**Background**
Drug developers have to show how fast a medicine passes from a cream, gel or patch through skin or a membrane. They measure it in vertical diffusion cells, which someone must sample by hand, often through the night. We want an automated diffusion cell tester for the bench that does this unattended. We sell to pharmaceutical laboratories from a catalogue. It is a premium product: reliable results matter more than the lowest cost.

**Goals**
- Run twelve cells, each with 1 cm² of diffusion area, 25 mm membranes and 10 to 15 mL of receptor liquid.
- Take ten samples of 0.5 mL, within 2 %, from each cell, every one into its own tube, and replace the liquid.
- Warm the cells from 20 to 37 °C within 30 minutes, and read each membrane's temperature without touching the dose.
- Stir at up to 800 rpm.
- Leave no air under a membrane, without a hand's help.
- Go from any tube to any other within 10 s, with up to 0.3 kg at the tip of the tool that serves them, in any attitude it takes.

**Constraints**
- 100 a year.
- Bench space 1,000 mm wide, 700 deep and 700 high, with all that moves; 60 kg at most, for two people to lift.
- 230 V, 300 W. Electrical safety to IEC 61010-1. The laboratory's own stop circuit must cut motion, flow and heat.
- Tubes are 18 x 150 mm, in standard racks of 70 that measure 100 x 318 mm.
- Water and alcohol get spilt. They must not reach the mains, and a leak must be reported.
- We are a small instrument builder. We can't pay for moulds, and one fitter builds each instrument with hand tools.

---

**1. What the brief asks of the machine**

Ten samples from twelve cells need 120 tubes, so two racks of 70 leave 20 places for flushing and spares. The probe must reach both racks and all cells. The worst load on the gantry is the lifting unit at the front of its travel with 0.3 kg on the probe: about 1.6 kg, or 16 N. The wet load is a cell that leaks all night.

**2. Two blocks of six cells, beside two racks**

Cells stand 52 mm apart. One row of twelve from front to back would take 624 mm, and with the 130 mm cabinet behind the wall it would pass the 700 mm depth. Two rows of six fit, with the racks to their left. Pumps, valves and drive boards go behind the wall, away from the user's hands.

**3. Samples leave by a plumbed port**

A probe that dips into each cell would carry liquid from one to the next. Instead, each cell has a side port at its mixer, and a selector valve for each block leads to one 5 mL syringe. The probe delivers samples into tubes and fresh medium into the cells' arms; it draws only fresh medium, to set the level of a newly filled cell. The price is the liquid held in each line, which must be worked to and fro before a sample.

The syringe moves 5 mL over 60 mm, so 0.5 mL is 6 mm. With a 2 mm lead, one full motor step of 0.01 mm is 0.8 µL, or 0.2 % of a sample.

**4. Tilting drives out the air**

The cone under each membrane lies at 36°. The block tilts to 45°, so air still has 9° of slope to the arm. Tapping cells by hand is what the buyer wants to end.

- A block weighs about 4.3 kg, with its middle 45 mm from the hinge: 42 N x 45 mm = 1.9 N·m.
- The worm gearbox gives 3 N·m on a 33 mm crank. At the link's shortest lever, 57 mm, that is 3 / 0.033 x 0.057 = 5 N·m.
- The worm locks itself, which matters because the block passes its balance point before full tilt.
- The tilting sensor bar rises to 323 mm above the bench, 41 mm under the lifting column's foot. The right block's thermometer lead loops higher, to about 352 mm, which leaves 12 mm.

**5. A cantilever arm instead of a bridge**

A bridge needs a second guide along the front, where racks and cells are loaded. The arm is a milled 6061 channel, 44 x 27 mm with 7 mm walls and a 3 mm floor (I = 33,500 mm⁴). With 16 N at 325 mm it droops F·L³/3EI = 0.08 mm. The funnels on the cells' arms catch a tip 3 mm off centre, so this is enough.

The arm's weight brings the root moment to about 7 N·m. Over 18 mm that puts 390 N on the upper pair of M4 screws. The X rails stand 150 mm apart, so they feel about 47 N.

**6. The axes**

| Axis | Travel | Drive | Ideal force | Rated | Needed |
|---|---|---|---|---|---|
| X | 580 mm | 0.42 N·m, 20 mm lead | 2π x 0.42 / 0.020 = 132 N | 45 N | 3.8 kg x 2.5 m/s² = 10 N, and drag |
| Y | 280 mm | 0.26 N·m, 10 mm lead | 163 N | 40 N | 1.6 kg x 2.5 m/s² = 4 N, and drag |
| Z | 154 mm | 0.18 N·m, 2 mm lead | 565 N | 40 N | about 21 N, see 7 |

The Z screw holds its load without current. Its motor stands beside the column and drives it by a belt, which keeps the unit low.

**7. The probe is tipped by a peg**

The cells' arms lean at 45°, the tubes stand upright, so the probe must swivel. A motor on the head would add mass and a moving cable. Instead, a lever on the probe's disc is set on a fixed peg, and Z does the work.

A ball plunger of at least 19 N, 12.5 mm from the pivot, holds both positions. Its seat slopes at about 44°, so it resists 19 x 0.98 x 0.0125 = 0.23 N·m. The 0.3 kg load at the tip, tipped, needs 2.9 N x 83 mm x sin 45° = 0.17 N·m. At the plunger's full force, tipping takes 27 x 0.98 x 0.0125 = 0.33 N·m, with friction perhaps 0.5 N·m, or 21 N at the peg's 24 mm lever.

**8. Heat and stirring**

Each row stands in an aluminium block with a 60 W foil. Counted as solid, block, water and glass take 2.5 kJ/K, so 17 K needs 43 kJ: 12 minutes before losses. An acetal collar keeps the block off its housing, and a 60 °C cut-out is in series with the heater. Six motors under each block turn ring magnets at up to 900 rpm, so no shaft enters the glass. Thermopiles in a bar above look down on the membranes.

**9. Spills have their own way out**

The deck has a sump 4 mm deep under the pumps and valves. Each block stands over a sealed drip tray. All three have a leak sensor and a pipe through the base to the bench. A spill at the racks runs through holes in their floors into the deck's two pockets, which hold about 90 mL each, and a gutter leads it to a leak sensor. Power supply and inlet lie under the deck, away from the sump's drain.

**10. Materials and processes for 100 a year**

- **Deck:** 10 mm 6061 plate, milled. At 732 x 532 mm it starts at 10.5 kg; steel as thick would be 31 kg, half the mass limit.
- **Backbone:** its own 6063 extrusion. Milled from solid, four fifths would become chips. Both rail seats are then milled into one plane.
- **Base, wall, housings, covers:** laser-cut and folded sheet, powder coated. Edges that hands meet are broken before coating.
- **Slides, arm, column, head:** milled 6061, with many holes made in jigs. Posts and stirrer plates are flat, so they are laser-cut.
- **Cell tops, chambers, rings, mixers:** PTFE, mostly turned, because they touch drug and solvent.
- **Bought:** glass cells, motors, rails, screws, valves, pumps, syringe, racks, drag chains.

**11. Cables and lines**

Two drag chains, one along X and one along Y, carry the cables of the travelling motors and the probe line. The cells' lines hang free to the wall, so a cell lifts out once the sensor bar is off and its Luer lock undone. A 24 V supply feeds two drive boards. The stop loop feeds steppers, valves, stirrers and heaters, so opening it cuts them all. Two safety relays in the base open it, and only their coils go to the laboratory's contacts.

**12. Order of assembly**

1. Supply, stop relays, fan and inlet go into the base.
2. Posts and tilt modules are screwed to the deck from below, and the deck goes onto the base.
3. The wall with its boards, the blocks, the syringe pump and the valve panel follow.
4. Rails and X drive are built on the backbone, then lifted onto the posts.
5. Carriage plate, Y motor and arm are joined on the bench and screwed to the X blocks.
6. Covers and X chain, then the lifting unit, head and Y chain.
7. Rear cover, cells, bars and racks.

For service, a floor hatch opens to the tilt drives, and the rear cover to the valves and pumps. A sensor bar lifts off after one thumb screw.

**13. Check against the brief**

The clear hood called for below isn't in the model that follows yet; it must be in before the tester is released.

- **Twelve cells, 1 cm², 25 mm membranes:** met; the 11.3 mm orifice gives 1.00 cm².
- **Receptor 10 to 15 mL:** met, 13.6 mL.
- **Ten samples a cell:** met, 140 places. The outermost tubes lie only 0.4 mm in X and 0.5 mm in Y from the end stops, but a tube's 16 mm bore takes the 3 mm probe up to 6 mm off centre.
- **0.5 mL within 2 %, liquid replaced:** to be tested; the line volume is the risk.
- **37 °C in 30 minutes:** to be tested; 12 minutes before losses.
- **Membrane temperature without contact:** to be tested. Each cell has its thermopile, but once a dose lies on the membrane it sees the dose's surface. The membrane's own temperature must be worked out from that and the receptor's, with a correction found on dosed cells. Only one cell in each block has a receptor thermometer, so how far the other five differ is part of the test.
- **800 rpm:** met by the drives, 900 rpm; the magnets' grip is to be tested.
- **No air under the membrane:** to be tested; the slope is there.
- **Tube to tube in 10 s:** to be tested; with the full 154 mm up and down at 60 mm/s and 267 mm across at 200 mm/s it is about 7 s.
- **0.3 kg on the probe:** met at rest, to be tested on the move. Tipped, the detent holds, 0.17 against 0.23 N·m, but the load puts 2.1 N across 56 mm of bare tube. PEEK would bend by F·L³/3EI = 2.1 x 56³ / (3 x 3,600 x 3.9) = 9 mm, so the probe is a stainless steel tube, which bends 9 x 3,600 / 193,000 = 0.2 mm. Upright, the load hangs straight. On the move, 2.5 m/s² along X adds 0.3 x 2.5 x 0.083 x cos 45° = 0.044 N·m at the detent. That leaves it under a tenth in hand, to be tested.
- **100 a year, no moulds, hand tools:** met without moulds, though the backbone needs an extrusion die. Clinch nuts and bearings would call for a small press besides hand tools. To spare it, the sheet shop presses in nuts, standoffs and earth stud, and the fitter draws in the bearings with a screw and washers.
- **Bench space:** met, with 125 mm of width, 99 of depth and 104 of height left for the hood. Width is 816 mm between the X stops, about 875 with the probe line's loop; depth 601, height 596. The chain shelf passes the right side by 66 mm, and the Y chain the back by 31 mm, so the machine can't stand against a wall.
- **60 kg:** estimated at 48 to 55 kg without the hood. The hood's front, sides and top, 0.88 x 0.60 + (0.88 + 2 x 0.60) x 0.48 = 1.5 m², weigh 5.4 kg in 3 mm polycarbonate, before any frame. With it the upper estimate passes 60 kg; both are to be weighed. If they come to more, metal must come off, first from the 10 mm deck, unless the client, who has yet to be asked, lets the hood count as a separate load.
- **230 V, 300 W:** heaters and stirrers take 2 x 60 + 12 x 4 = 168 W; the total is to be tested.
- **IEC 61010-1:** missed. The tilting blocks have no guard. They are lowered at a quarter of the motor's current, estimated at under 60 N at the edge, and reverse if the encoder lags. A clear hood must close in all that moves, gantry and probe too, with a switch that stops them when it is opened. It has to fit the bench space, and lift off to be carried on its own. Its frame, its door to racks and cells, and its switch have still to be worked out. All else in the standard is to be tested.
- **Stop circuit:** met by the ratings; breaking the full load is to be tested. Up to 9 A flow in each of two loops, more than common stop buttons can break at 24 V DC. Two safety relays with contacts for 10 A each open both loops, so the laboratory's contacts carry only the coils, 2 x 1 W / 24 V = 0.08 A. Each coil has its own pair of poles in the stop socket. At the yearly check one pair is opened at a time, so that a welded relay shows.
- **Tubes and racks:** met; a rack has 5 x 14 = 70 holes of 18.3 mm for the 18 mm tubes, and its foot, 95 x 318 mm, stands in a pocket of 96 x 319 mm.
- **Spills:** drains and sensors are in place under cells, pumps and valves, and sensors under the racks; to be tested with water and with alcohol. The sensors need liquid that conducts between two electrodes, which alcohol hardly does; if they miss it, optical ones must take their place. A rack's closed floor would hold a spill back unreported, so 28 holes of 6 mm are drilled in it. Below, 36 x 20 x 0.5 mm = 0.4 mL in the sensor's pit wets its electrodes, and its lead is sealed through the deck. The pockets have no drain and must be wiped out. A laboratory's own rack that isn't drilled still hides a spill. This stays open: the client must be asked whether use can be limited to drilled racks.

design.py (build123d, millimetres) builds the pieces and their assembly, and ends with product, the parts list, where each made piece names the folder of its shop programs. Its other words: bodies: what moves as one, the first standing still; joins: how the copies of a body hold; joints: a tree, each at 0 in the pose drawn; holds_by: the pair that keeps a setting, or hand, or load; lifts_off: kept on by its weight, or free to be pulled out; stops: copies that meet at the end of a range; loops: pins that close a linkage; couples: gears, screws, belts and cables; followers: pushed along until they touch; cables: drawn only; order: each copy with the way it comes from, and how far; show: about six seconds of the product at work; limp: a chain's hinge; slings: cloth or cord fast to two bodies; in_place: wound, tied or threaded where it sits; yearly: how many are made in a year; spec: the ratings, loads, sizes and flows of such a product; drives: what moves each axis; tools: tool points with their payload; unit: two parts of one bought reducer or screw. Part 1 of 7:

FILE: design.py
"""Automated diffusion cell tester: an XYZ gantry with a swivelling probe over two tube racks and two tilting blocks of six heated, stirred cells."""

from collections import namedtuple
from functools import cache
from itertools import accumulate
from math import ceil, cos, degrees, pi, radians, sin, sqrt, tan

from build123d import *


UP, DOWN, LEFT, RIGHT, FRONT, BACK = (0, 0, 1), (0, 0, -1), (-1, 0, 0), (1, 0, 0), (0, -1, 0), (0, 1, 0)
CUT = Mode.SUBTRACT
CAP, BUTTON, SUNK = "ISO4762", "ISO7380", "ISO10642"
PITCH = {2: 0.4, 3: 0.5, 4: 0.7, 5: 0.8, 6: 1, 8: 1.25}
CLEARANCE = {3: 3.4, 4: 4.5, 5: 5.5}
COUNTERBORE = {3: 6, 4: 8, 5: 10}
HEADS = {CAP: {3: (5.5, 3, 2.5), 4: (7, 4, 3), 5: (8.5, 5, 4)}, BUTTON: {3: (5.7, 1.65, 2), 4: (7.6, 2.2, 2.5)}, SUNK: {3: (6.72, 1.86, 2), 4: (8.96, 2.48, 2.5), 5: (11.2, 3.1, 3)}}  # across, high, key
PRESS = 0.01  # a bearing's seat, N7, is so much under size
LEAD_IN = 0.4  # at the mouth of each seat and the end of each journal
EDGE_BREAK = 0.3  # on the cut edges that a hand meets: milled on deck, arm and heat block, dressed by belt on large sheets, tumbled on small pieces
DOWEL_D, DOWEL_SLIP = 3, 3.05  # a dowel is pressed into one piece, and slides into the other
CLINCH = {3: (4.2, 6.3, 1.5), 4: (5.4, 7.9, 2)}  # hole, body, height
NUTS = {3: (5.5, 2.4), 4: (7, 3.2), 5: (8, 4.7)}


class Screws(namedtuple("Screws", "standard d length places")):
    """A group of like screws: each place is the seat of a head, with the shank along its -z."""

    def on(self, *frames):
        return self._replace(places=[frame * place for frame in frames for place in self.places])


def both(a, middle=0):
    return (middle - a, middle + a)


def grid(xs, ys, zs):
    """All points with these coordinates; each is a number or several."""
    xs, ys, zs = (v if isinstance(v, (tuple, list)) else (v,) for v in (xs, ys, zs))
    return [(x, y, z) for x in xs for y in ys for z in zs]


def facing(out, points):
    """A place at each point whose z looks that way."""
    return [Location(Plane(point, x_dir=BACK if out[0] else RIGHT, z_dir=out)) for point in points]


def row(middle, pitch, count):
    return [middle + (k - (count - 1) / 2) * pitch for k in range(count)]


# Base and rear cabinet, in the machine's frame: y = 0 is the base's front, z = 0 the bench
BASE_W, BASE_T, BASE_R = 740, 1.5, 2.5
BASE_D = 540  # depth
CORNER_GAP = 0.35  # between the walls of a folded box
FOOT_D, FOOT_H, FOOT_SEAT = 25, 8, 2.8  # feet
BASE_TOP = 118
BASE_FLANGES = (35, 10)  # at the sides, at front and rear
HATCH, HATCH_LAP = ((-290, 320), (100, 350)), 16  # in the floor, for tilt drives and supply
DECK_T, DECK_INSET = 10, 4
DECK_TOP = BASE_TOP + DECK_T
DECK_HOLES, DECK_HOLE_DEPTH = grid((-50, 126, 159, 332), (115, 207, 300), DECK_TOP), 7.5  # M4, for accessories; blind, so that no spill gets through
DECK_CABLE_HOLES, DECK_SLEEVE = grid((-60, 203), 441, DECK_TOP), (18, 20, 20)  # the sleeves stand proud of the sump
SUMP_X, SUMP_Y, SUMP_DEPTH, SUMP_R = (334, 350), (430, 455, 495, 530), 4, 5.5  # under all wet parts behind the wall
SUMP_PADS = (((-288, -176), (438, 488)), ((104, 328), (468, 498)), ((-106, -94), (499, 511)), ((266, 278), (508, 520)))  # for the syringe pump and the valve panel, over the earth screw, for the leak sensor
SUMP_FLOOR = DECK_TOP - SUMP_DEPTH
DRAIN, DRAIN_PIPE = Pos(300, 515, SUMP_FLOOR), (10, 12, 120)  # leads a leak through the base to the bench, at the end away from the mains
LEAK_SENSOR, LEAK_SENSOR_SIZE, LEAK_SENSOR_LUG = Pos(250, 514, SUMP_FLOOR), (24, 14, 8), 22  # hangs by its lug just clear of the sump's floor
LEAK_SENSOR_SCREW = Screws(CAP, 3, 8, [LEAK_SENSOR * Pos(LEAK_SENSOR_LUG, 0, LEAK_SENSOR_SIZE[2])])
WALL_W, WALL_Y, WALL_T, WALL_TOP = 724, 410, 1.5, 515.5
WALL_BACK = WALL_Y + WALL_T
POST_T = 8  # posts
POST_X = (-(WALL_W - POST_T) / 2, (WALL_W - POST_T) / 2, 8)
POST_BACK = BASE_D - DECK_INSET
BAYS = ((POST_X[0] + 6, POST_X[2] - 6), (POST_X[2] + 6, POST_X[1] - 6))  # between the posts
REAR_T, REAR_LIP, DRIP_LIP = 1, (684, 486, 538), 10  # the top lip's width, y and top; the drip lips reach in over the sump
LINE_GROMMETS = facing(FRONT, [(98, WALL_Y, 168), (334, WALL_Y, 150)])  # outside the sweep of the tilting blocks
CABLE_GROMMETS, CABLE_PITCH = facing(FRONT, grid((121, 340), WALL_Y, 180)), 5.6  # each grips a block's two cables
BEAM_GROMMETS = facing(FRONT, [(-228, WALL_Y, 343), (325, WALL_Y, 410)])
GROMMET = (20, 16)  # hole, bore; split, and the leads' plugs pass
SUPPLY = Pos(-215, 430, FOOT_H + BASE_T)  # electrics in the base
SUPPLY_SIZE, SUPPLY_HOLES = (215, 115, 30), grid(both(75), both(25), 0)
STOP_RELAYS = [Pos(x, 488, FOOT_H + BASE_T) for x in (125, 175)]
STOP_RELAY_SIZE, STOP_RELAY_HOLES, STOP_RELAY_FOOT = (36, 74, 65), grid(0, both(32), 0), 4
INLET, USB_SOCKET, STOP_SOCKET = facing(BACK, grid((-50, 30, 70), BASE_D, 62))
INLET_CUTOUT, INLET_SCREWS, SOCKET_THREAD = (27.5, 47.5), 40, 16
FAN = facing(FRONT, grid(-230, BASE_D - BASE_T, 62))[0]
FAN_SIZE, FAN_T, FAN_PITCH = 60, 15, 50
EARTH, DECK_BOND, EARTH_WASHER_T, TERMINAL_T = Pos(-60, 480, FOOT_H), facing(DOWN, [(-100, 505, BASE_TOP)])[0], 0.5, 0.8  # both earth points are masked, and bare
UNIONS = facing(RIGHT, grid(WALL_W / 2, 505, (212, 236, 260, 284)))  # the syringe's waste and medium, the cells' medium and waste
UNION_THREAD, UNION_PORTS = 10, facing(DOWN, [(0, 0, -POST_T - 4)]) + facing(UP, [(0, 0, 5)])  # inside, outside
DRIVE_BOARD, DRIVE_BOARD_HOLES = (170, 110), [*grid(both(80), both(50), 0), (-5, 23, 0)]  # boards
BOARD_T, STANDOFF_H = 1.6, 8
DRIVE_BOARDS = facing(BACK, grid((-130, 170), WALL_Y + STANDOFF_H, 425))
AXIS_PLUGS, BUS_PLUGS = [(x, -47) for x in row(0, 36, 4)], [(x, 46) for x in row(-20, 22, 4)]
POWER_PLUG, STOP_PLUG, BAR_PLUG, AUX_PLUG = (-76, 24), (-76, 6), (38, 46), (58, 46)

FOOT_PLACES = grid(both(350), (42, BASE_D - 20), FOOT_H)
FOOT_SCREWS = Screws(CAP, 4, 10, facing(DOWN, [(x, y, z - FOOT_SEAT) for x, y, z in FOOT_PLACES]))
FOOT_NUTS = facing(UP, [(x, y, z + BASE_T) for x, y, z in FOOT_PLACES])
DECK_SCREW_X, DECK_SCREW_Y = both(343.5), (45, 375, 445)
DECK_SCREWS = Screws(CAP, 4, 12, facing(UP, grid(DECK_SCREW_X, DECK_SCREW_Y, DECK_TOP - 5)))
DECK_NUTS = facing(DOWN, grid(DECK_SCREW_X, DECK_SCREW_Y, BASE_TOP - BASE_T))
SUPPLY_SCREWS = Screws(BUTTON, 4, 5, facing(DOWN, [(x, y, -BASE_T) for x, y, _ in SUPPLY_HOLES])).on(SUPPLY)
STOP_RELAY_SCREWS = Screws(BUTTON, 4, 10, facing(DOWN, [(x, y, -BASE_T) for x, y, _ in STOP_RELAY_HOLES])).on(*STOP_RELAYS)
STOP_RELAY_NUTS = [at * Pos(x, y, STOP_RELAY_FOOT) for at in STOP_RELAYS for x, y, _ in STOP_RELAY_HOLES]
INLET_BOLTS = Screws(SUNK, 3, 10, facing(UP, grid(both(INLET_SCREWS / 2), 0, 3))).on(INLET)
INLET_NUTS = [INLET * at for at in facing(DOWN, grid(both(INLET_SCREWS / 2), 0, -BASE_T))]
FAN_SCREWS = Screws(BUTTON, 4, 25, facing(DOWN, grid(both(FAN_PITCH / 2), both(FAN_PITCH / 2), -BASE_T))).on(FAN)
FAN_NUTS = [FAN * Pos(p) for p in grid(both(FAN_PITCH / 2), both(FAN_PITCH / 2), FAN_T)]
EARTH_STACK = list(accumulate((BASE_T, EARTH_WASHER_T, TERMINAL_T, NUTS[4][1], TERMINAL_T, TERMINAL_T)))  # washer, the inlet's earth, its own nut, two more leads, nut
EARTH_TERMINALS = [EARTH * Pos(0, 0, EARTH_STACK[k]) * Rot(0, 0, angle) for k, angle in ((1, 0), (3, 180), (4, 90))] + [DECK_BOND * Pos(0, 0, EARTH_WASHER_T)]
DECK_BOND_SCREW = Screws(BUTTON, 4, 6, [DECK_BOND * Pos(0, 0, EARTH_WASHER_T + TERMINAL_T)])
HATCH_PLACES = facing(DOWN, grid(row(sum(HATCH[0]) / 2, (HATCH[0][1] - HATCH[0][0] + HATCH_LAP) / 2, 3), (HATCH[1][0] - HATCH_LAP / 2, HATCH[1][1] + HATCH_LAP / 2), FOOT_H - BASE_T))
HATCH_SCREWS = Screws(BUTTON, 4, 6, [at * Pos(0, 0, EARTH_WASHER_T) for at in HATCH_PLACES])
HATCH_NUTS = facing(UP, [(at.position.X, at.position.Y, FOOT_H + BASE_T) for at in HATCH_PLACES])
POST_SCREWS = Screws(CAP, 5, 16, facing(DOWN, grid(POST_X, (428, 520), BASE_TOP + 5.5)))
WALL_SCREWS = Screws(BUTTON, 4, 10, facing(FRONT, grid(POST_X[:2], WALL_Y, 271)))
WALL_FOOT_SCREWS = Screws(BUTTON, 4, 6, facing(UP, grid((-300, -140, 60, 260), WALL_Y + 13, DECK_TOP + WALL_T)))
REAR_SCREWS = Screws(BUTTON, 4, 10, facing(BACK, grid(POST_X, POST_BACK + REAR_T, (150, 490))))
DRIVE_STANDOFFS = [at * Pos(x, y, -STANDOFF_H) for at in DRIVE_BOARDS for x, y, _ in DRIVE_BOARD_HOLES]
DRIVE_BOARD_SCREWS = Screws(BUTTON, 3, 6, facing(UP, [(x, y, BOARD_T) for x, y, _ in DRIVE_BOARD_HOLES])).on(*DRIVE_BOARDS)

# Standard units
Rail = namedtuple("Rail", "width height pitch sink top gap block_w block_l steel_l along across deep")
RAIL_15 = Rail(15, 10, 40, 4.5, 16, 4, 32, 42.1, 26.7, 20, 25, 4)
RAIL_12 = Rail(12, 8, 25, 0, 13, 3, 27, 45.4, 32.4, 20, 20, 3.5)  # tapped from below
RAIL_THREAD = 4  # of a miniature rail 12 that is tapped from below
RAIL_9 = Rail(9, 6.5, 20, 3.5, 10, 2, 20, 39.9, 29.9, 16, 15, 3)
NEMA_17, NEMA_14, PILOT_D = (42.3, 31), (35.2, 26), 22  # side, pitch of the M3 holes
BEARING_688, BEARING_MR95, BEARING_MR85 = (8, 16, 5), (5, 9, 3), (5, 8, 2.5)
BUMPER_D, BUMPER_H = 6, 3
SENSOR_SIZE, SENSOR_SEAT, SENSOR_GAP = (23, 8, 8.4), 5.4, 0.6  # the gap to aluminium
PIVOT_5, PIVOT_8 = (5, 7.5, 4, 4.5, 9, 3), (8, 10.2, 6, 11, 13, 5.5)  # shoulder and its length, thread and its length, head and its height
BUSH_5, BUSH_8 = (5, 7, 4, 11), (8, 10, 9, 15)  # bore, outside, length under a 1 mm flange, flange
PORT_THREAD, PORT_PITCH, PORT_DEPTH = 6.35, 0.907, 6  # 1/4-28 flat-bottom port
COMMON_DEPTH = 7  # of a valve's common port
LINE_D, LINE_BORE, WRAP_D = 2.5, 1, 4.5  # the fluoropolymer line, and the spiral wrap round the probe's
Y_CABLE_D, Z_CABLE_D, BLOCK_CABLE_D, BAR_CABLE_D, LEAD_D = 4.5, 5.5, 5, 3.8, 2.5
Relief = namedtuple("Relief", "hole flats panel head high tail cord")  # strain relief bushings
BLOCK_RELIEF, BAR_RELIEF, LEAD_RELIEF = Relief(10, 9, 2, 13, 5.6, 8.4, BLOCK_CABLE_D), Relief(8, 7.3, 1.6, 11, 4.8, 7.2, BAR_CABLE_D), Relief(8, 7.3, 1.6, 11, 4.8, 7.2, LEAD_D)
LEAD_EXIT = 3  # the lead's bushing is the right-angle kind, and lets it out so far from the panel
GLAND_THREAD, GLAND_THREAD_L, GLAND_KEY, GLAND_H = 8, 6, 11, 15
HEX_STANDOFF, HEX_THREAD_L = 5.5, 8

# Beam, in its own frame: y = 0 is the covers' face, z = 0 the slot's lower edge
BEAM_Y, BEAM_Z = 345, 380
BEAM = Pos(0, BEAM_Y, BEAM_Z)
BEAM_BOTTOM, BEAM_TOP, BEAM_BACK, UPSTAND = -89, 137, 137, 152
SLOT_H, SLOT_W = 27, 712
COVER_W, COVER_T, COVER_R = 735, 1.5, (4, 13.5)
END_T = 2
WEB = (WALL_Y - BEAM_Y - 5, WALL_Y - BEAM_Y)
BACKBONE_L, BACKBONE_INSIDE, BACKBONE_FACE, BACKBONE_LIP = 732, (-52, 78), 31, (20, 7)
RAIL_SHOULDER = 1.5  # each X rail lies on one, left standing where the lip is milled
BACKBONE_WINDOWS = ((-340, -12), (27, 182), (202, 340))
X_RAIL_X, X_RAIL_L, X_RAIL_HOLES = -26, 680, 17
X_RAIL_Z = (BACKBONE_INSIDE[0] - BACKBONE_LIP[0] / 2, BACKBONE_INSIDE[1] + BACKBONE_LIP[0] / 2)
X_AXIS = (38, -23)
X_MOUNT, X_TAIL, X_RIB = (-314, -265), (351, 363), 4
X_LEAD, X_RANGE = 20, (-8.5, 571.5)
X_BEARINGS = (X_MOUNT[1] - 2 * BEARING_688[2], X_MOUNT[1] - BEARING_688[2], X_TAIL[0] + 2)
X_COUPLING, X_COUPLING_L = X_MOUNT[0] + 7, 22
X_SPACER, X_LOCK_NUT = (8, 10, X_RIB + 1), (8, 13, 4)  # the spacer reaches through the rib, so that a socket gets onto the nut from the motor's side
X_THREAD = (X_BEARINGS[0] - X_SPACER[2] - X_LOCK_NUT[2] - 0.5 - X_MOUNT[1], X_BEARINGS[0] - 1 - X_MOUNT[1])  # from the screw's shoulder
LAMP, LAMP_THREAD = facing(FRONT, [(342, 0, 77)])[0], 8
PEG, PEG_D, PEG_L, PEG_WASHER = (306, 0, 64), 5, 25, (3.2, 15, 1.2)
CLIP = (-304, 0, -50.5)
CHAIN_T, CHAIN_PITCH, CHAIN_TURN, CHAIN_FLEX, CHAIN_LUG, CHAIN_LUG_H = 15, 18.5, 7, 29, 11.5, 19  # seven links make a half turn
CHAIN_SPAN = CHAIN_PITCH / tan(pi / 2 / CHAIN_TURN)
Chain = namedtuple("Chain", "axis height links straight hand")  # links in all, and ahead of the half turn; a hand of 1 turns to the right
X_CHAIN = Chain("X", 20, 27, 3, 1)
CHAIN_X, CHAIN_Y, CHAIN_Z = -53, 27, 146
CHAIN_REAR = CHAIN_Y + CHAIN_SPAN
TOP_GROMMET = facing(UP, [(-76, CHAIN_REAR, BEAM_TOP)])[0]
X_SENSOR = Location(Plane((-252, WEB[0], X_AXIS[1]), x_dir=RIGHT, z_dir=FRONT))
X_BUMPERS = facing(LEFT, [(X_MOUNT[1], 22, X_AXIS[1])]) + facing(RIGHT, [(X_TAIL[0], 11, X_AXIS[1])])


def on_x_axis(x, out=RIGHT):
    return facing(out, [(x, *X_AXIS)])[0]


def chain_bends(chain, travel=0):
    """The angle at each pin of a drag chain, from its fixed end, with its carriage so far along."""
    headings = [180 * min(max(k - chain.straight - travel / 2 / CHAIN_PITCH, 0), CHAIN_TURN) / CHAIN_TURN for k in range(chain.links + 2)]
    return [chain.hand * (b - a) for a, b in zip(headings, headings[1:])]


def chain_places(chain, start):
    return list(accumulate(chain_bends(chain), lambda at, bend: at * Pos(CHAIN_PITCH, 0, 0) * Rot(0, 0, -bend), initial=start))


X_LINKS = chain_places(X_CHAIN, BEAM * Pos(CHAIN_X, CHAIN_REAR, CHAIN_Z))
BACKBONE_SCREWS = Screws(SUNK, 5, 16, facing(FRONT, grid(POST_X[:2], WEB[0], (12, 62)) + grid(POST_X[2], WEB[0], (-40, 62))))
X_RAIL_SCREWS = Screws(CAP, 3, 12, facing(FRONT, grid(row(X_RAIL_X, RAIL_15.pitch, X_RAIL_HOLES), BACKBONE_FACE - RAIL_15.height + RAIL_15.sink, X_RAIL_Z)))
X_MOTOR_SCREWS = Screws(CAP, 3, 40, facing(RIGHT, grid(X_MOUNT[0] + 36, both(NEMA_17[1] / 2, X_AXIS[0]), both(NEMA_17[1] / 2, X_AXIS[1]))))
X_MOUNT_SCREWS = Screws(SUNK, 4, 12, facing(BACK, grid((X_MOUNT[0] + 9, X_MOUNT[1] - 9), WEB[1], X_AXIS[1])))
X_BEARING_SCREWS = Screws(BUTTON, 4, 6, facing(RIGHT, grid(X_MOUNT[1], X_AXIS[0], both(11.2, X_AXIS[1]))))
X_TAIL_SCREWS = Screws(SUNK, 4, 12, facing(BACK, grid(sum(X_TAIL) / 2, WEB[1], both(9, X_AXIS[1]))))
COVER_SCREW_X = both(361)
UPPER_COVER_SCREWS = Screws(BUTTON, 3, 6, facing(FRONT, grid(COVER_SCREW_X, 0, SLOT_H + 8.5)))
LOWER_COVER_SCREWS = Screws(BUTTON, 3, 6, facing(FRONT, grid(COVER_SCREW_X, 0, -5.5)) + facing(DOWN, grid(COVER_SCREW_X, 42, BEAM_BOTTOM)))
END_NUTS = sorted((at * Pos(0, 0, -COVER_T - END_T) * Rot(180, 0, 0) for at in UPPER_COVER_SCREWS.places + LOWER_COVER_SCREWS.places), key=lambda at: at.position.X > 0)
TOP_SCREWS = Screws(BUTTON, 3, 8, facing(UP, grid(POST_X, 120, BEAM_TOP)))
END_SPACER = (BASE_W - WALL_W) / 2 - END_T
END_PLACES = ((85, -65), (120, 22), (85, 95))
END_SCREWS = Screws(BUTTON, 4, 16, facing(LEFT, [(-BASE_W / 2, *p) for p in END_PLACES]) + facing(RIGHT, [(BASE_W / 2, *p) for p in END_PLACES]))
PEG_SCREW = Screws(BUTTON, 3, 10, facing(BACK, [(PEG[0], COVER_T + PEG_WASHER[2], PEG[2])]))
CLIP_SCREW = Screws(BUTTON, 3, 8, facing(FRONT, [(CLIP[0], -3, CLIP[2])]))
CLIP_NUT = facing(BACK, [(CLIP[0], COVER_T, CLIP[2])])
CHAIN_FIXED, CHAIN_MOVING = (CHAIN_X + CHAIN_PITCH / 2, CHAIN_REAR + CHAIN_LUG), (X_LINKS[-1].position.X - CHAIN_PITCH / 2, CHAIN_Y + CHAIN_LUG)
CHAIN_FIXED_SCREW = Screws(CAP, 3, 35, facing(UP, [(*CHAIN_FIXED, CHAIN_Z + CHAIN_LUG_H)]))
CHAIN_NUT = facing(DOWN, [(*CHAIN_FIXED, BEAM_TOP - COVER_T)])

# X carriage and Y arm, in the beam's frame moved to the arm's middle
ARM_X = -337
ARM = BEAM * Pos(ARM_X, 0, 0)
ARM_W, ARM_H, ARM_FRONT, ARM_BACK, ARM_CAP_T, ARM_CAP_CHAMFER = 44, 27, -367, -2, 8, 4
CHANNEL_W, CHANNEL_FLOOR, CHANNEL_FRONT = 30, 3, -353
ARM_ROOT, ARM_FOOT_Y = (-9, 37.5), -10.5  # the root passes the slot
ARM_HOLES = grid(ARM_W / 2, (-326, -179), both(5.25, ARM_H / 2))
PLATE_Y = (BACKBONE_FACE - RAIL_15.top - 8, BACKBONE_FACE - RAIL_15.top)  # carriage plate
X_BLOCK_X = (0, 50)
X_BRACKET = (X_MOUNT[1] + BUMPER_H - ARM_X - X_RANGE[0], 106)
PLATE_END = X_TAIL[0] - BUMPER_H - ARM_X - X_RANGE[1]
Y_AXIS_Z, Y_LEAD, Y_RANGE = 21.5, 10, (-238, 42)
Y_RAIL_Y, Y_RAIL_L, Y_RAIL_HOLES = -180, 326, 13  # the block's wipers stay on the rail at both stops
MAST_W, MAST_Y, MAST_TOP, SHELF_T, SHELF_END = 38, (-8.5, -2.5), 142, 2, 202  # mast
Y_SENSOR = Location(Plane((MAST_W / 2, sum(MAST_Y) / 2, 55.5), x_dir=DOWN, z_dir=RIGHT))
TIE_HOLES = facing(FRONT, grid(MAST_W / 2 - 4, MAST_Y[0], (105, 126)))
MAST_TIES = [Pos(MAST_W / 2, sum(MAST_Y) / 2, at.position.Z) for at in TIE_HOLES]  # each through its hole and round the home sensor's lead
SHELF_TOP = MAST_TOP + SHELF_T
DUCT_X, DUCT_Y, DUCT_TOP, DUCT_LUG = (ARM_ROOT[1], 45), (-9, -1.5), SHELF_TOP + 4, 12  # leads the Y cable down the cover and through the middle of its slot
DUCT_GROOVE, DUCT_R, DUCT_FOOT = (Y_CABLE_D - 0.1, 5), 3 * Y_CABLE_D, (7, 1.5)  # width and depth, the bend's radius, the foot's length and its underside
DUCT_BEND = (DUCT_X[0] + DUCT_GROOVE[1] - Y_CABLE_D / 2, sum(DUCT_Y) / 2 + DUCT_R, ARM_H / 2 + DUCT_R)  # its centre
Y_CHAIN = Chain("Y", 13, 23, 7, -1)  # lies on a tray behind the Z unit
Y_CHAIN_X, Y_CHAIN_Y, Y_CHAIN_LUG_H = -21, 17.5, 12  # the moving run, the fixed end's mouth, and its lug
TRAY_X, TRAY_Y, TRAY_STANDOFF_L = (-31, 70), (9, 186), 27
TRAY_TOP = SHELF_TOP + TRAY_STANDOFF_L + SHELF_T
Y_CHAIN_Z = TRAY_TOP + 0.5
Y_LINKS = chain_places(Y_CHAIN, ARM * Pos(Y_CHAIN_X + CHAIN_SPAN, Y_CHAIN_Y, Y_CHAIN_Z) * Rot(0, 0, 90))
Y_SEAT = 5  # deep, to the bearing's shoulder
Y_JOURNAL = BEARING_MR85[0] - 0.02  # slides in the bearing, so that the motor alone locates the screw
Y_MOTOR, Y_BEARING = facing(FRONT, grid(0, (PLATE_Y[1], ARM_FRONT + Y_SEAT), Y_AXIS_Z))
CABLE_WAY, CABLE_WAY_SIZE = facing(FRONT, [(48.5, PLATE_Y[0], ARM_H / 2)]), (22, 7)  # the Y motor's plug passes

X_BLOCKS = facing(FRONT, grid(X_BLOCK_X, BACKBONE_FACE, X_RAIL_Z))
X_BLOCK_SCREWS = Screws(CAP, 3, 8, facing(UP, grid(both(RAIL_15.along / 2), both(RAIL_15.across / 2), RAIL_15.top + 4.5))).on(*X_BLOCKS)
X_BRACKET_SCREWS = Screws(CAP, 4, 12, facing(FRONT, grid(sum(X_BRACKET) / 2, PLATE_Y[0] + 4.5, both(11, X_AXIS[1]))))
X_NUT_SCREWS = Screws(CAP, 3, 12, facing(RIGHT, grid(X_BRACKET[1] + 5, X_AXIS[0], both(12, X_AXIS[1]))))
Y_MOTOR_SCREWS = Screws(CAP, 3, 8, facing(FRONT, grid(both(NEMA_17[1] / 2), PLATE_Y[0] + 3.8, both(NEMA_17[1] / 2, Y_AXIS_Z))))
ARM_SCREWS = Screws(CAP, 4, 20, facing(BACK, grid((25.5, 33.5), PLATE_Y[1], both(6, ARM_H / 2))))
ARM_DOWELS, ARM_DOWEL_L = facing(BACK, [(-3, PLATE_Y[0], 6), (29.5, PLATE_Y[0], ARM_H / 2)]), 12  # half in the arm, half in the plate
Y_RAIL_SCREWS = Screws(SUNK, RAIL_THREAD, 8, facing(DOWN, grid(0, row(Y_RAIL_Y, RAIL_12.pitch, Y_RAIL_HOLES), 0)))
ARM_CAP_PINS = facing(FRONT, grid(both(13), ARM_FRONT + 6, ARM_H / 2))
MAST_SCREWS = Screws(CAP, 3, 35, facing(DOWN, grid(both(14), sum(MAST_Y) / 2, 0)))
SHELF_SCREWS = Screws(BUTTON, 3, 8, facing(UP, grid(both(14), sum(MAST_Y) / 2, SHELF_TOP)))
CHAIN_MOVING_SCREW = Screws(CAP, 3, 25, facing(UP, [(CHAIN_MOVING[0] - ARM_X, CHAIN_MOVING[1], CHAIN_Z + CHAIN_LUG_H)]))
DUCT_FOOT_SCREW = Screws(CAP, 3, 12, facing(FRONT, [(sum(DUCT_X) / 2, PLATE_Y[0] - DUCT_FOOT[0], 5)]))
DUCT_TOP_SCREW = Screws(BUTTON, 3, 8, facing(UP, [(sum(DUCT_X) / 2, DUCT_LUG - 4, DUCT_TOP)]))
SHELF_NUTS = facing(DOWN, [(CHAIN_MOVING[0] - ARM_X, CHAIN_MOVING[1], MAST_TOP), (sum(DUCT_X) / 2, DUCT_LUG - 4, MAST_TOP)])
TRAY_STANDOFFS = facing(UP, grid((8, 30), (14, 48), SHELF_TOP))
TRAY_SCREWS = Screws(BUTTON, 3, 8, [at * end for end in (Pos(0, 0, -SHELF_T) * Rot(180, 0, 0), Pos(0, 0, TRAY_TOP - SHELF_TOP)) for at in TRAY_STANDOFFS])
Y_CHAIN_FIXED = (Y_CHAIN_X + CHAIN_SPAN - CHAIN_LUG, Y_CHAIN_Y + CHAIN_PITCH / 2)
Y_CHAIN_FIXED_SCREW = Screws(CAP, 3, 16, facing(UP, [(*Y_CHAIN_FIXED, Y_CHAIN_Z + Y_CHAIN_LUG_H)]))
TRAY_NUT = facing(DOWN, [(*Y_CHAIN_FIXED, TRAY_TOP - SHELF_T)])

# Z unit, in the arm's frame moved to the unit's front face
TOWER_Y = -105
TOWER = ARM * Pos(0, TOWER_Y, 0)
SADDLE_L, SADDLE_LEFT, SADDLE_TOP, Y_BLOCK_Y = 48, -34, 36, 23
COLUMN_X, COLUMN_D, COLUMN_Z, COLUMN_WALL = (23, 45), 50, (-12, 192), 5
COLUMN_FOOT_T, COLUMN_FOOT_X = 4, 16
HOUSING_LEFT, JUNCTION_TOP, TOWER_TOP, LID_T, CAP_FLOOR, MOTOR_COVER_T = -18, 67, 216, 2.5, 5, 1.2
Z_AXIS, Z_RAIL_Y, Z_RAIL_L, Z_RAIL_HOLES = (36, 36), 16, 200, 10
BELT_CENTRES, BELT_ANGLE, PULLEY_TEETH, PULLEY_H = 35, 16, 16, 15
Z_MOTOR = (Z_AXIS[0] - BELT_CENTRES * cos(radians(BELT_ANGLE)), Z_AXIS[1] - BELT_CENTRES * sin(radians(BELT_ANGLE)))
PULLEY_Z, PULLEY_SCREW_Z = COLUMN_Z[1] + CAP_FLOOR + 0.7, 11.5
PULLEYS = [Pos(*axis, PULLEY_Z) * Rot(0, 0, 90) for axis in (Z_MOTOR, Z_AXIS)]  # set screws and flats look to the rear
PULLEY_SCREWS = [at * facing(RIGHT, [(6, 0, PULLEY_SCREW_Z)])[0] for at in PULLEYS]
Z_LEAD, Z_SLIDE_H = 2, 44
Z_SLIDE = (COLUMN_Z[1] - BUMPER_H - Z_SLIDE_H, COLUMN_Z[1] - BUMPER_H)
Z_RANGE = (COLUMN_Z[0] + BUMPER_H - Z_SLIDE[0], 0)
Z_SLIDE_RIGHT, Z_NUT_TOP, NUT_THREAD = 57.5, 181, 12
Z_RAIL = Location(Plane((COLUMN_X[0] + COLUMN_WALL, Z_RAIL_Y, sum(COLUMN_Z) / 2), x_dir=UP, z_dir=RIGHT))
Z_BLOCK = Z_RAIL * Pos(sum(Z_SLIDE) / 2 - sum(COLUMN_Z) / 2, 0, 0)
Z_SENSOR = facing(BACK, [(COLUMN_X[1] + 1 - SENSOR_GAP - SENSOR_SIZE[0] / 2, COLUMN_D + MOTOR_COVER_T, 184)])[0]  # its end looks at the head plate's edge
Z_LEAD_HOLE, BELT_TAKE_UP = facing(BACK, [(8, COLUMN_D + MOTOR_COVER_T, 170)])[0], 0.6
FLAG_X, FLAG_Z, FLAG_L, FLAG_T = MAST_W / 2 + SENSOR_SIZE[2] + 1, (42, 54), 9.5, 1  # passes the Y home sensor
Z_BUMPERS = facing(UP, [(41.5, Z_RAIL_Y, COLUMN_Z[1])]) + facing(DOWN, [(41.5, Z_RAIL_Y, COLUMN_Z[0])])
CHANNEL = (TOWER_Y + Y_BLOCK_Y + Y_RANGE[0] - RAIL_12.block_l / 2 - BUMPER_H, TOWER_Y + Y_BLOCK_Y + Y_RANGE[1] + RAIL_12.block_l / 2 + BUMPER_H)
Y_BUMPERS = facing(FRONT, [(-8.8, CHANNEL[0], 10)]) + facing(BACK, [(-8.8, CHANNEL[1], 12.5)])
Z_BEARINGS = [Pos(*Z_AXIS, z) for z in (COLUMN_Z[0] - BEARING_MR95[2], COLUMN_Z[1])]
JUNCTION_INLET, JUNCTION_SLOT, JUNCTION_ROOF, SLEEVE_H = (-26, 24), 7, 3, 6  # a sleeve grips the Z cable where it enters
CABLE_CLIP = facing(LEFT, [(HOUSING_LEFT, 41, 134)])[0]
HANGER_X, HANGER_Z, HANGER_LUG_H = (-16, 0), (COLUMN_Z[1] + 1, 211), 15  # the Y chain's moving end hangs on it
Y_CHAIN_MOVING = (Y_CHAIN_X + CHAIN_LUG, Y_LINKS[-1].position.Y - TOWER.position.Y - CHAIN_PITCH / 2)

Y_BLOCK_TOP = CHANNEL_FLOOR + RAIL_12.top
Y_BLOCK_SCREWS = Screws(CAP, 3, 16, facing(UP, grid(both(RAIL_12.across / 2), both(RAIL_12.along / 2, Y_BLOCK_Y), Y_BLOCK_TOP + 13)))
Y_NUT_SCREWS = Screws(CAP, 3, 8, facing(FRONT, grid(both(9.5), -3.5, Y_AXIS_Z)))
GREASE_SCREW = Screws(BUTTON, 3, 4, facing(FRONT, [(1.5, 0, 32)]))
COLUMN_SCREWS = Screws(SUNK, 4, 12, facing(RIGHT, grid(COLUMN_X[0] + COLUMN_WALL, (26.5, 38), (42, 58))))
COLUMN_END_HOLES = (COLUMN_X[0] + COLUMN_WALL / 2, (4.2, COLUMN_D - 4.2))
COLUMN_FOOT_SCREWS = Screws(SUNK, 3, 10, facing(DOWN, grid(*COLUMN_END_HOLES, COLUMN_Z[0] - COLUMN_FOOT_T)))
TOWER_CAP_SCREWS = Screws(CAP, 3, 12, facing(UP, grid(*COLUMN_END_HOLES, COLUMN_Z[1] + CAP_FLOOR)))
Z_RAIL_SCREWS = Screws(CAP, 3, 8, facing(UP, grid(row(0, RAIL_9.pitch, Z_RAIL_HOLES), 0, RAIL_9.height - RAIL_9.sink))).on(Z_RAIL)
Z_BLOCK_SCREWS = Screws(CAP, 3, 16, facing(UP, grid(both(RAIL_9.along / 2), both(RAIL_9.across / 2), RAIL_9.top + 13.5))).on(Z_BLOCK)
FLAG_SCREWS = Screws(BUTTON, 3, 5, facing(BACK, grid((35, 41.5), COLUMN_D + FLAG_T, sum(FLAG_Z) / 2)))
Z_MOTOR_SCREWS = Screws(BUTTON, 3, 8, facing(UP, grid(both(NEMA_14[1] / 2, Z_MOTOR[0]), both(NEMA_14[1] / 2, Z_MOTOR[1]), COLUMN_Z[1] + CAP_FLOOR)))
LID_SCREWS = Screws(SUNK, 3, 8, facing(UP, [(-12, 4.5, TOWER_TOP), (38, 14, TOWER_TOP)]))
JUNCTION_SCREWS = Screws(CAP, 3, 35, facing(DOWN, grid(-28.5, (7, SADDLE_L - 7), 8)))
MOTOR_COVER_SCREW = Screws(BUTTON, 3, 5, facing(BACK, [(36, COLUMN_D + MOTOR_COVER_T, 82)]))
HANGER_SCREWS = Screws(BUTTON, 3, 8, facing(BACK, grid(both(3.5, sum(HANGER_X) / 2), COLUMN_D + SHELF_T, HANGER_Z[1] - 5)))
Y_CHAIN_MOVING_SCREW = Screws(CAP, 3, 20, facing(DOWN, [(*Y_CHAIN_MOVING, HANGER_Z[0] - HANGER_LUG_H)]))
HANGER_NUT = facing(UP, [(*Y_CHAIN_MOVING, HANGER_Z[0] + SHELF_T)])

# Swivel head, about the point where the probe crosses its pivot
HEAD_AT = (84, 42, 78)
HEAD = TOWER * Pos(HEAD_AT)
DISC_D, DISC_Y, HEAD_PLATE_Y, HEAD_PLATE_W = 35, (0.7, 8.7), (9.2, 15.2), 34
LEVER_L, LEVER_H, PROBE_L, PROBE_D, UNION_D, SWIVEL = 46, 7, 83, 3, 7, 45
UNION_Z = (-27, 11)
DETENT_R, STOP_PIN_D = 12.5, 3  # detent and stop
PLUNGER_D, PLUNGER_L, DETENT_BALL, DETENT_STROKE, DETENT_GAP = 5, 12, 3, 0.9, 0.2
DETENT_PLATE_Y, DETENT_PLATE_W, DETENT_SEAT, DETENT_OVER = (5.5, 7), 6.4, 2.5, 0.2  # each seat lies so far beyond its stop, and the ball presses the disc onto the stop
DETENT_ANGLES = (-degrees(DETENT_OVER / DETENT_R), SWIVEL + degrees(DETENT_OVER / DETENT_R))
DETENT_Y = DETENT_PLATE_Y[1] + DETENT_GAP  # the plunger's nose
DETENT_OUT = DETENT_GAP + DETENT_BALL / 2 - sqrt((DETENT_BALL / 2) ** 2 - (DETENT_SEAT / 2 - DETENT_OVER) ** 2)  # of the seated ball
HEAD_JOINT_X, HEAD_JOINT_Z = 52 - HEAD_AT[0], sum(Z_SLIDE) / 2 - HEAD_AT[2]
HEAD_PLATE_SCREWS = Screws(CAP, 4, 12, facing(BACK, grid(HEAD_JOINT_X, HEAD_PLATE_Y[1] - 4.2, both(10, HEAD_JOINT_Z))))
HEAD_DOWELS, HEAD_DOWEL_L = facing(BACK, grid(HEAD_JOINT_X, HEAD_PLATE_Y[1], both(18, HEAD_JOINT_Z))), 10
CLAMP_SCREWS = Screws(BUTTON, 3, 12, facing(FRONT, grid(both(11.7), -6, 0)))

# Cell blocks, each in its own frame: y = 0 is the housing's front, z = 0 its underside
BLOCK_X, BLOCK_Y, BLOCK_Z = (10.5, 244), 34, 131
BLOCKS = [Pos(x, BLOCK_Y, BLOCK_Z) for x in BLOCK_X]
HOUSING_W, HOUSING_L, HOUSING_H, HOUSING_T = 73, 364, 65, 1.2
COLLAR_W, COLLAR_Z, COLLAR_CHAMFER = 78, (55, 75), 6
HEAT_W, HEAT_Y, HEAT_TOP, HEAT_R = 45, (6, 318), 124, 3.2
SEAL_D, SEAL_GLAND = 2.5, (2, 3)  # an O-ring between heat block and collar, and its rebate's width and depth
CELL_PITCH, CELL_Z = 52, 68
CELL_Y = row(158, CELL_PITCH, 6)
BAR_W, BAR_Y, BAR_Z, BAR_T, RAIL_T = 54, (2, 304), (152, 178), 1.2, 6
BAR_POST_Y, BAR_POST_D, SPIGOT_D, SPIGOT_L = (CELL_Y[0] + CELL_PITCH / 2, CELL_Y[5] - CELL_PITCH / 2), 10, 8, 14
SPIGOT_LAND, SPIGOT_NECK = 2, 6  # only a short land fits the hole, so that the bar lifts off by one end
CRADLE_T, FRAME_T, FRAME_TOP = 4, 12, BASE_TOP - BLOCK_Z
FRAME_BOTTOM = FRAME_TOP - FRAME_T
PIVOT, KNUCKLE_R, TILT = (45, 3.5), 7, 45
HINGE_Y, HINGE_L, KNUCKLE_L, HINGE_RIGHT = (23, 319), 48, 20, 64
LUG_Y = (HINGE_Y[0] + KNUCKLE_L / 2 + 1.1 + BUSH_8[2] / 2, HINGE_Y[1] - KNUCKLE_L / 2 - 1.1 - BUSH_8[2] / 2)
LINK_PIN, LINK_L, LINK_T, CRANK_R, CRANK_ANGLE, CRANK_Y = (-18, -11), 79, 6, 33, 45, (175, 185)
CRANK_PIN = (LINK_PIN[0], LINK_PIN[1] - LINK_L)
CRANK_AXIS = (CRANK_PIN[0] + CRANK_R * cos(radians(CRANK_ANGLE)), CRANK_PIN[1] + CRANK_R * sin(radians(CRANK_ANGLE)))
CRANK = facing(FRONT, [(CRANK_AXIS[0], CRANK_Y[1], CRANK_AXIS[1])])[0] * Rot(0, 0, 180 + CRANK_ANGLE)
LINK = facing(FRONT, [(LINK_PIN[0], CRANK_Y[0] - 1.2, LINK_PIN[1])])[0]
BRACKET_Y, BRACKET_T = CRANK_Y[1] + 4, 3
GEAR_MOTOR = facing(FRONT, [(CRANK_AXIS[0], BRACKET_Y + BRACKET_T, CRANK_AXIS[1])])[0]
GEARBOX_HOLES = grid((-13, 31), both(15), 0)
LEVEL_STOP, LEVEL_STOP_DEPTH, TILT_SENSOR = (-28, 140), 9.5, Pos(-28, 100, FRAME_TOP) * Rot(0, 0, 90)
WINDOW_X, WINDOW_R = (*both(COLLAR_W / 2 + 0.5), HINGE_RIGHT + 1.5), 3.5  # in the deck: the block's two sides, and its hinges
WINDOW_Y = (-3, HINGE_Y[0] + 27, *both(27, HINGE_Y[1]), HOUSING_L + 3)
FRAME_RIM, FRAME_SEAL_AT, FRAME_SCREWS_AT, FRAME_GLAND = 13.5, 4, 9, (3.2, 2)  # all from the window's edge; the O-ring groove's width and depth
WELL_FLOOR, WELL_RIGHT, WELL_R, WELL_PAD = FRAME_TOP - 6, 30, 4.2, (-20, 86, 148)  # the tilt frame is a drip tray; its pad carries home sensor and level stop
GUTTER_FLOOR, GUTTER_X, BASIN_X, BASIN_Y = WELL_FLOOR - 2, (5, 17), (-4, 26), (6, 74)  # a gutter leads to a basin at the front
WELL_DRAIN = Pos(11, 20, GUTTER_FLOOR + 1)  # its mouth stands proud, so that all that drains has wetted the leak sensor
WELL_PIPE = (*DRAIN_PIPE[:2], BLOCK_Z + WELL_DRAIN.position.Z - FOOT_H / 2)
WELL_SENSOR = Pos(12, 62, GUTTER_FLOOR)
WELL_GLANDS = facing(DOWN, [(-28, 76, FRAME_BOTTOM), (-20, 62, FRAME_BOTTOM)])  # for the leads of home sensor and leak sensor
LINK_SLOT, LINK_SLOT_R, LINK_RIM = (both(13, LINK_PIN[0]), (CRANK_Y[0] - 13, CRANK_Y[1] + 2)), 3.2, 1.5  # a rim stands round it
BOOT_T, BOOT_CUFF, BOOT_FOLD, BOOT_PLEATS = 0.4, 5, 6, 9  # a bellows from the rim to the cradle
STIRRER_PLATE_T, STIRRER_SHAFT, CUP_D, CUP_Z, RING_MAGNET = 3, 4, 22, (56, 64), (18, 8, 3)
SENSOR_BUSH, THERMISTOR_BUSH = (4.5, 6, 4, 8), (10, 12, STIRRER_PLATE_T, 14)
CUP_SCREW, CUP_SCREW_L = facing(LEFT, [(0.5 - STIRRER_SHAFT / 2, 0, 2.5)])[0], 8  # its tip, on the shaft's flat
STIRRER_Z = COLLAR_Z[0] - STIRRER_PLATE_T
THERMOSTAT_Y, THERMISTOR_Y = sum(CELL_Y) / 6, CELL_Y[1] + CELL_PITCH / 2
BLOCK_BOARD, BLOCK_BOARD_HOLES, BLOCK_STANDOFF_L = (60, 118), grid(both(25), both(54), 0), 40
BLOCK_BOARD_AT = Pos(0, THERMOSTAT_Y, STIRRER_Z - BLOCK_STANDOFF_L - BOARD_T)  # hangs under the stirrer plate, and is plugged up on the bench
SENSOR_BOARD, SENSOR_BOARD_AT = (38, 282), Pos(0, 155, BAR_Z[0] + RAIL_T + 6)
SENSOR_BOARD_HOLES, BAR_STANDOFF_Y = grid(both(15), (-115, 3, 104), 0), (CELL_Y[1] + CELL_PITCH / 2, CELL_Y[4] - CELL_PITCH / 2)
STIRRER_PLUGS = [(x, y) for x in both(24) for y in row(-20, 17, 3)]
BLOCK_BUS_PLUG, HEATER_PLUG, THERMISTOR_PLUG = (0, 50), (-20, 34), (22, 30)
SENSOR_PLUG, THERMOMETER_PLUG, SENSOR_BOARD_PASS = (3, 121), (-13, 121), 6
BLOCK_ENTRY = facing(RIGHT, [(HOUSING_W / 2, 310, 38)])[0]  # so far from the wall that the cable bends on 4.5 diameters or more at full tilt
BAR_ENTRY_Z = BAR_Z[1] - 10
BAR_ENTRY = facing(RIGHT, [(BAR_W / 2, SENSOR_BOARD_AT.position.Y + SENSOR_PLUG[1], BAR_ENTRY_Z)])[0]
LEAD_ENTRIES = [facing(BACK, [(THERMOMETER_PLUG[0], BAR_Y[1], BAR_ENTRY_Z)])[0] * Rot(0, 0, turn) for turn in (90, -90)]  # the first bar's lead leaves downward, the second's upward

FRAME_SCREWS = Screws(CAP, 3, 10, facing(DOWN, [place for x, y in (
    (WINDOW_X[0] - FRAME_SCREWS_AT, row(HOUSING_L / 2, 86, 5)), (WINDOW_X[1] + FRAME_SCREWS_AT, row(sum(HINGE_Y) / 2, 75, 3)), (WINDOW_X[2] + FRAME_SCREWS_AT, HINGE_Y),
    (13, (WINDOW_Y[0] - FRAME_SCREWS_AT, WINDOW_Y[-1] + FRAME_SCREWS_AT))) for place in grid(x, y, FRAME_TOP - 4)]))
WELL_SENSOR_SCREW = LEAK_SENSOR_SCREW.on(WELL_SENSOR * LEAK_SENSOR.inverse())
HINGE_SCREWS = Screws(BUTTON, 4, 12, facing(UP, grid(58.5, [y + k for y in HINGE_Y for k in both(18)], FRAME_TOP + 7)))
HINGE_PIVOTS = facing(BACK, [(PIVOT[0], HINGE_Y[0] + KNUCKLE_L / 2, PIVOT[1])]) + facing(FRONT, [(PIVOT[0], HINGE_Y[1] - KNUCKLE_L / 2, PIVOT[1])])
LUG_SCREW_X = (14, 28)
LUG_SCREWS = Screws(BUTTON, 4, 12, facing(UP, grid(LUG_SCREW_X, LUG_Y, HOUSING_T) + grid(both(6, LINK_PIN[0]), sum(CRANK_Y) / 2, HOUSING_T)))
BRACKET_SCREWS = Screws(BUTTON, 4, 8, facing(DOWN, grid((-6, 34), BRACKET_Y + 22, FRAME_BOTTOM - BRACKET_T)))
GEAR_MOTOR_SCREWS = Screws(BUTTON, 4, 8, facing(UP, [(x, y, BRACKET_T) for x, y, _ in GEARBOX_HOLES])).on(GEAR_MOTOR)
COLLAR_SCREWS = Screws(BUTTON, 3, 8, [at for way in (LEFT, RIGHT) for at in facing(way, grid(way[0] * HOUSING_W / 2, (58, 182, 326), 60))])
HEAT_SCREWS = Screws(CAP, 4, 16, facing(DOWN, grid(both(14), (HEAT_Y[0] + 4.5, HEAT_Y[1] - 4.5), COLLAR_Z[0] + 4.5)))
STIRRER_PLATE_SCREWS = Screws(CAP, 3, 10, facing(DOWN, grid(both(29), (CELL_Y[1], CELL_Y[4]), STIRRER_Z)))
STIRRER_SCREWS = Screws(SUNK, 3, 6, facing(UP, [(0, y + k, COLLAR_Z[0]) for y in CELL_Y for k in both(9.5)]))
THERMOSTAT_SCREWS = Screws(BUTTON, 3, 6, facing(DOWN, grid(both(12), THERMOSTAT_Y, HOUSING_H - 0.8)))
BLOCK_STANDOFFS = [BLOCK_BOARD_AT * Pos(x, y, BOARD_T) for x, y, _ in BLOCK_BOARD_HOLES]
BLOCK_STANDOFF_SCREWS = Screws(SUNK, 3, 8, [at * Pos(0, 0, BLOCK_STANDOFF_L + STIRRER_PLATE_T) for at in BLOCK_STANDOFFS])
BLOCK_BOARD_SCREWS = Screws(BUTTON, 3, 6, facing(DOWN, BLOCK_BOARD_HOLES)).on(BLOCK_BOARD_AT)
BAR_POST_SCREWS = Screws(BUTTON, 4, 14, facing(UP, grid(0, BAR_POST_Y, BAR_Z[0] + RAIL_T)))
SENSOR_BOARD_SCREWS = Screws(BUTTON, 3, 12, facing(UP, [(x, y, BOARD_T) for x, y, _ in SENSOR_BOARD_HOLES])).on(SENSOR_BOARD_AT)
BAR_STANDOFFS, BAR_STANDOFF_L, BLIND_THREAD = facing(DOWN, grid(0, BAR_STANDOFF_Y, BAR_Z[1])), BAR_Z[1] - BAR_Z[0] - RAIL_T, 9.5
BAR_COVER_SCREWS = Screws(BUTTON, 3, 12, facing(DOWN, grid(0, BAR_STANDOFF_Y, BAR_Z[0])))
THUMB_SCREW = facing(RIGHT, [(SPIGOT_D / 2 - 0.025, BAR_POST_Y[1], HEAT_TOP - SPIGOT_L + 1 + SPIGOT_LAND / 2)])[0]

# Cells, each about its own underside
CELLS = [at * Pos(0, y, CELL_Z) for at in BLOCKS for y in CELL_Y]

CELL_D, CELL_BORE, CELL_H, CELL_FLOOR = 22.4, 16, 56, 2.5  # the bore gives the receptor's volume
NECK_D, NECK_BORE, NECK_H, NECK_FLARE = 30, 26.4, 4.5, 3.8  # the mouth is flared for the cell top's shallow cone
SIDE_ARM, SIDE_ARM_D, SIDE_ARM_BORE, SIDE_ARM_L, ARM_FLANGE = Pos(0, 0, 30) * Rot(0, -45, 0), 11.5, 9, 58, (15, 3)
PORT, PORT_D, PORT_L = facing(RIGHT, [(0, 0, 12.5)])[0], 6.7, 23  # to the adapter's face
LUER_D, LUER_L, LUER_TAPER, LUER_GAP = 4.27, 7.5, 0.06, 2.5  # Luer lock, ISO 80369-7
LUER_LUGS, LUER_COLLAR, LUER_CREST = (7.8, 3.4, 1.5), (8, 10, 5.4), 7  # over the two lugs, their width and length; the collar's bore, outside and depth; its thread's crest
VENT_W, VENT_Z, VENT_REACH = 6, (44, 53), 5  # from the cell top's spigot it falls toward the arm: air gets out at full tilt, and doesn't get back when level
BULB, BULB_SPAN, BULB_WALL = (10, 16), (22, 48), 1.25  # the arm is blown wider, front to back, at the membrane's level
PLUG_H, PLUG_BORE, PLUG_STEM, CAP_T = 22, 5.6, 8.8, 2.5
ORIFICE, MEMBRANE_D, MEMBRANE_T, CHAMBER_H, TOP_THREAD, RING_D = 11.3, 25, 0.2, 13, 30, 34
MEMBRANE_Z, O_RING_Z, SPIGOT_END, RIM_TOP = 1.5, -1.2, -3.2, 8.6  # from the cell's mouth
O_RING, CONE_ANGLE = (24, 1.5), 36  # the cone under the membrane is flatter than the blocks' tilt, so all air runs out from under it
KEY_Z, KEY_L, KEY_TIP, KEY_NOTCH = 3, 6, 14.2, 3.2  # a dowel in the chamber lies in a notch of the cell top, so the ring can't twist the membrane
KEY = facing(BACK, [(0, KEY_TIP - KEY_L, KEY_Z)])[0]
RING_HOLE = 16.4
MIXER_D, MIXER_H, MIXER_VEE, STIR_BAR, STIR_BAR_Z = CELL_BORE - 0.8, 13, 3.5, (4.5, 12), 4.3
WAIST_D, WAIST_Z = 10, (8, 11.4)  # the cell's port opens on the waist, and the vees open that to the bore

# Racks, each about the middle of its front lower edge
RACK_W, RACK_L, RACK_H, RACK_SEAT, RACK_POCKET = 100, 318, 104, 19, 3
POCKET_RELIEF = (6.6, 2)  # the cutter runs out into each corner of a rack's pocket: diameter, and its centre from both sides
RACKS = [Pos(x, 40, DECK_TOP - RACK_POCKET) for x in (-223.5, -119)]
RACK_SENSORS = [at * Pos(8, 290, -SUMP_DEPTH) for at in RACKS]  # each in a pit of its pocket, with the lug on the pocket's floor
RACK_SENSOR_SCREWS = LEAK_SENSOR_SCREW.on(*[at * LEAK_SENSOR.inverse() for at in RACK_SENSORS])
RACK_GLANDS = facing(DOWN, [(at.position.X - 32, at.position.Y, BASE_TOP) for at in RACK_SENSORS])
TUBE_D, TUBE_L = 18, 150  # culture tube 18 x 150
TUBE_PLACES = [(x, 17 + 20.5 * k, RACK_SEAT) for k in range(14) for x in row(0, 18.8, 5)]
TUBES = [RACKS[0] * Pos(TUBE_PLACES[k]) for k in (*range(51), 52)] + [RACKS[1] * Pos(p) for p in TUBE_PLACES]

# Syringe pump and valves behind the wall
PUMP = Pos(-270, 462, DECK_TOP)
PUMP_X, PUMP_H, PUMP_T, PUMP_FACE, PUMP_REACH, PUMP_AXIS_Y = (-16, 92), 205, 8, 3, 58, 32
PUMP_BACK, PUMP_RAIL_Y = PUMP_FACE - PUMP_T, PUMP_FACE - 1  # the rail lies against the side of a milled groove
PUMP_LEG_X, PUMP_LEG, PUMP_HEAD_FLOOR = (-2, 76), (5, 20), 3  # the head stands on the frame's top edge, and its leg lies on the rail's face
PUMP_FOOT, PUMP_FOOT_SIZE = Pos(sum(PUMP_X) / 2, PUMP_BACK, 0) * Rot(0, 0, 180), (25, 3)
PUMP_SCREW_X, SYRINGE_X, PUMP_Z, PUMP_STROKE, PUMP_CARRIAGE = 23, 68, 57, 60, (-24, 12)
PUMP_RAIL = Location(Plane((0, PUMP_RAIL_Y, PUMP_Z), x_dir=UP, z_dir=BACK))
PUMP_MOTOR, PUMP_VALVE = facing(DOWN, grid((PUMP_SCREW_X, SYRINGE_X), PUMP_AXIS_Y, PUMP_H))
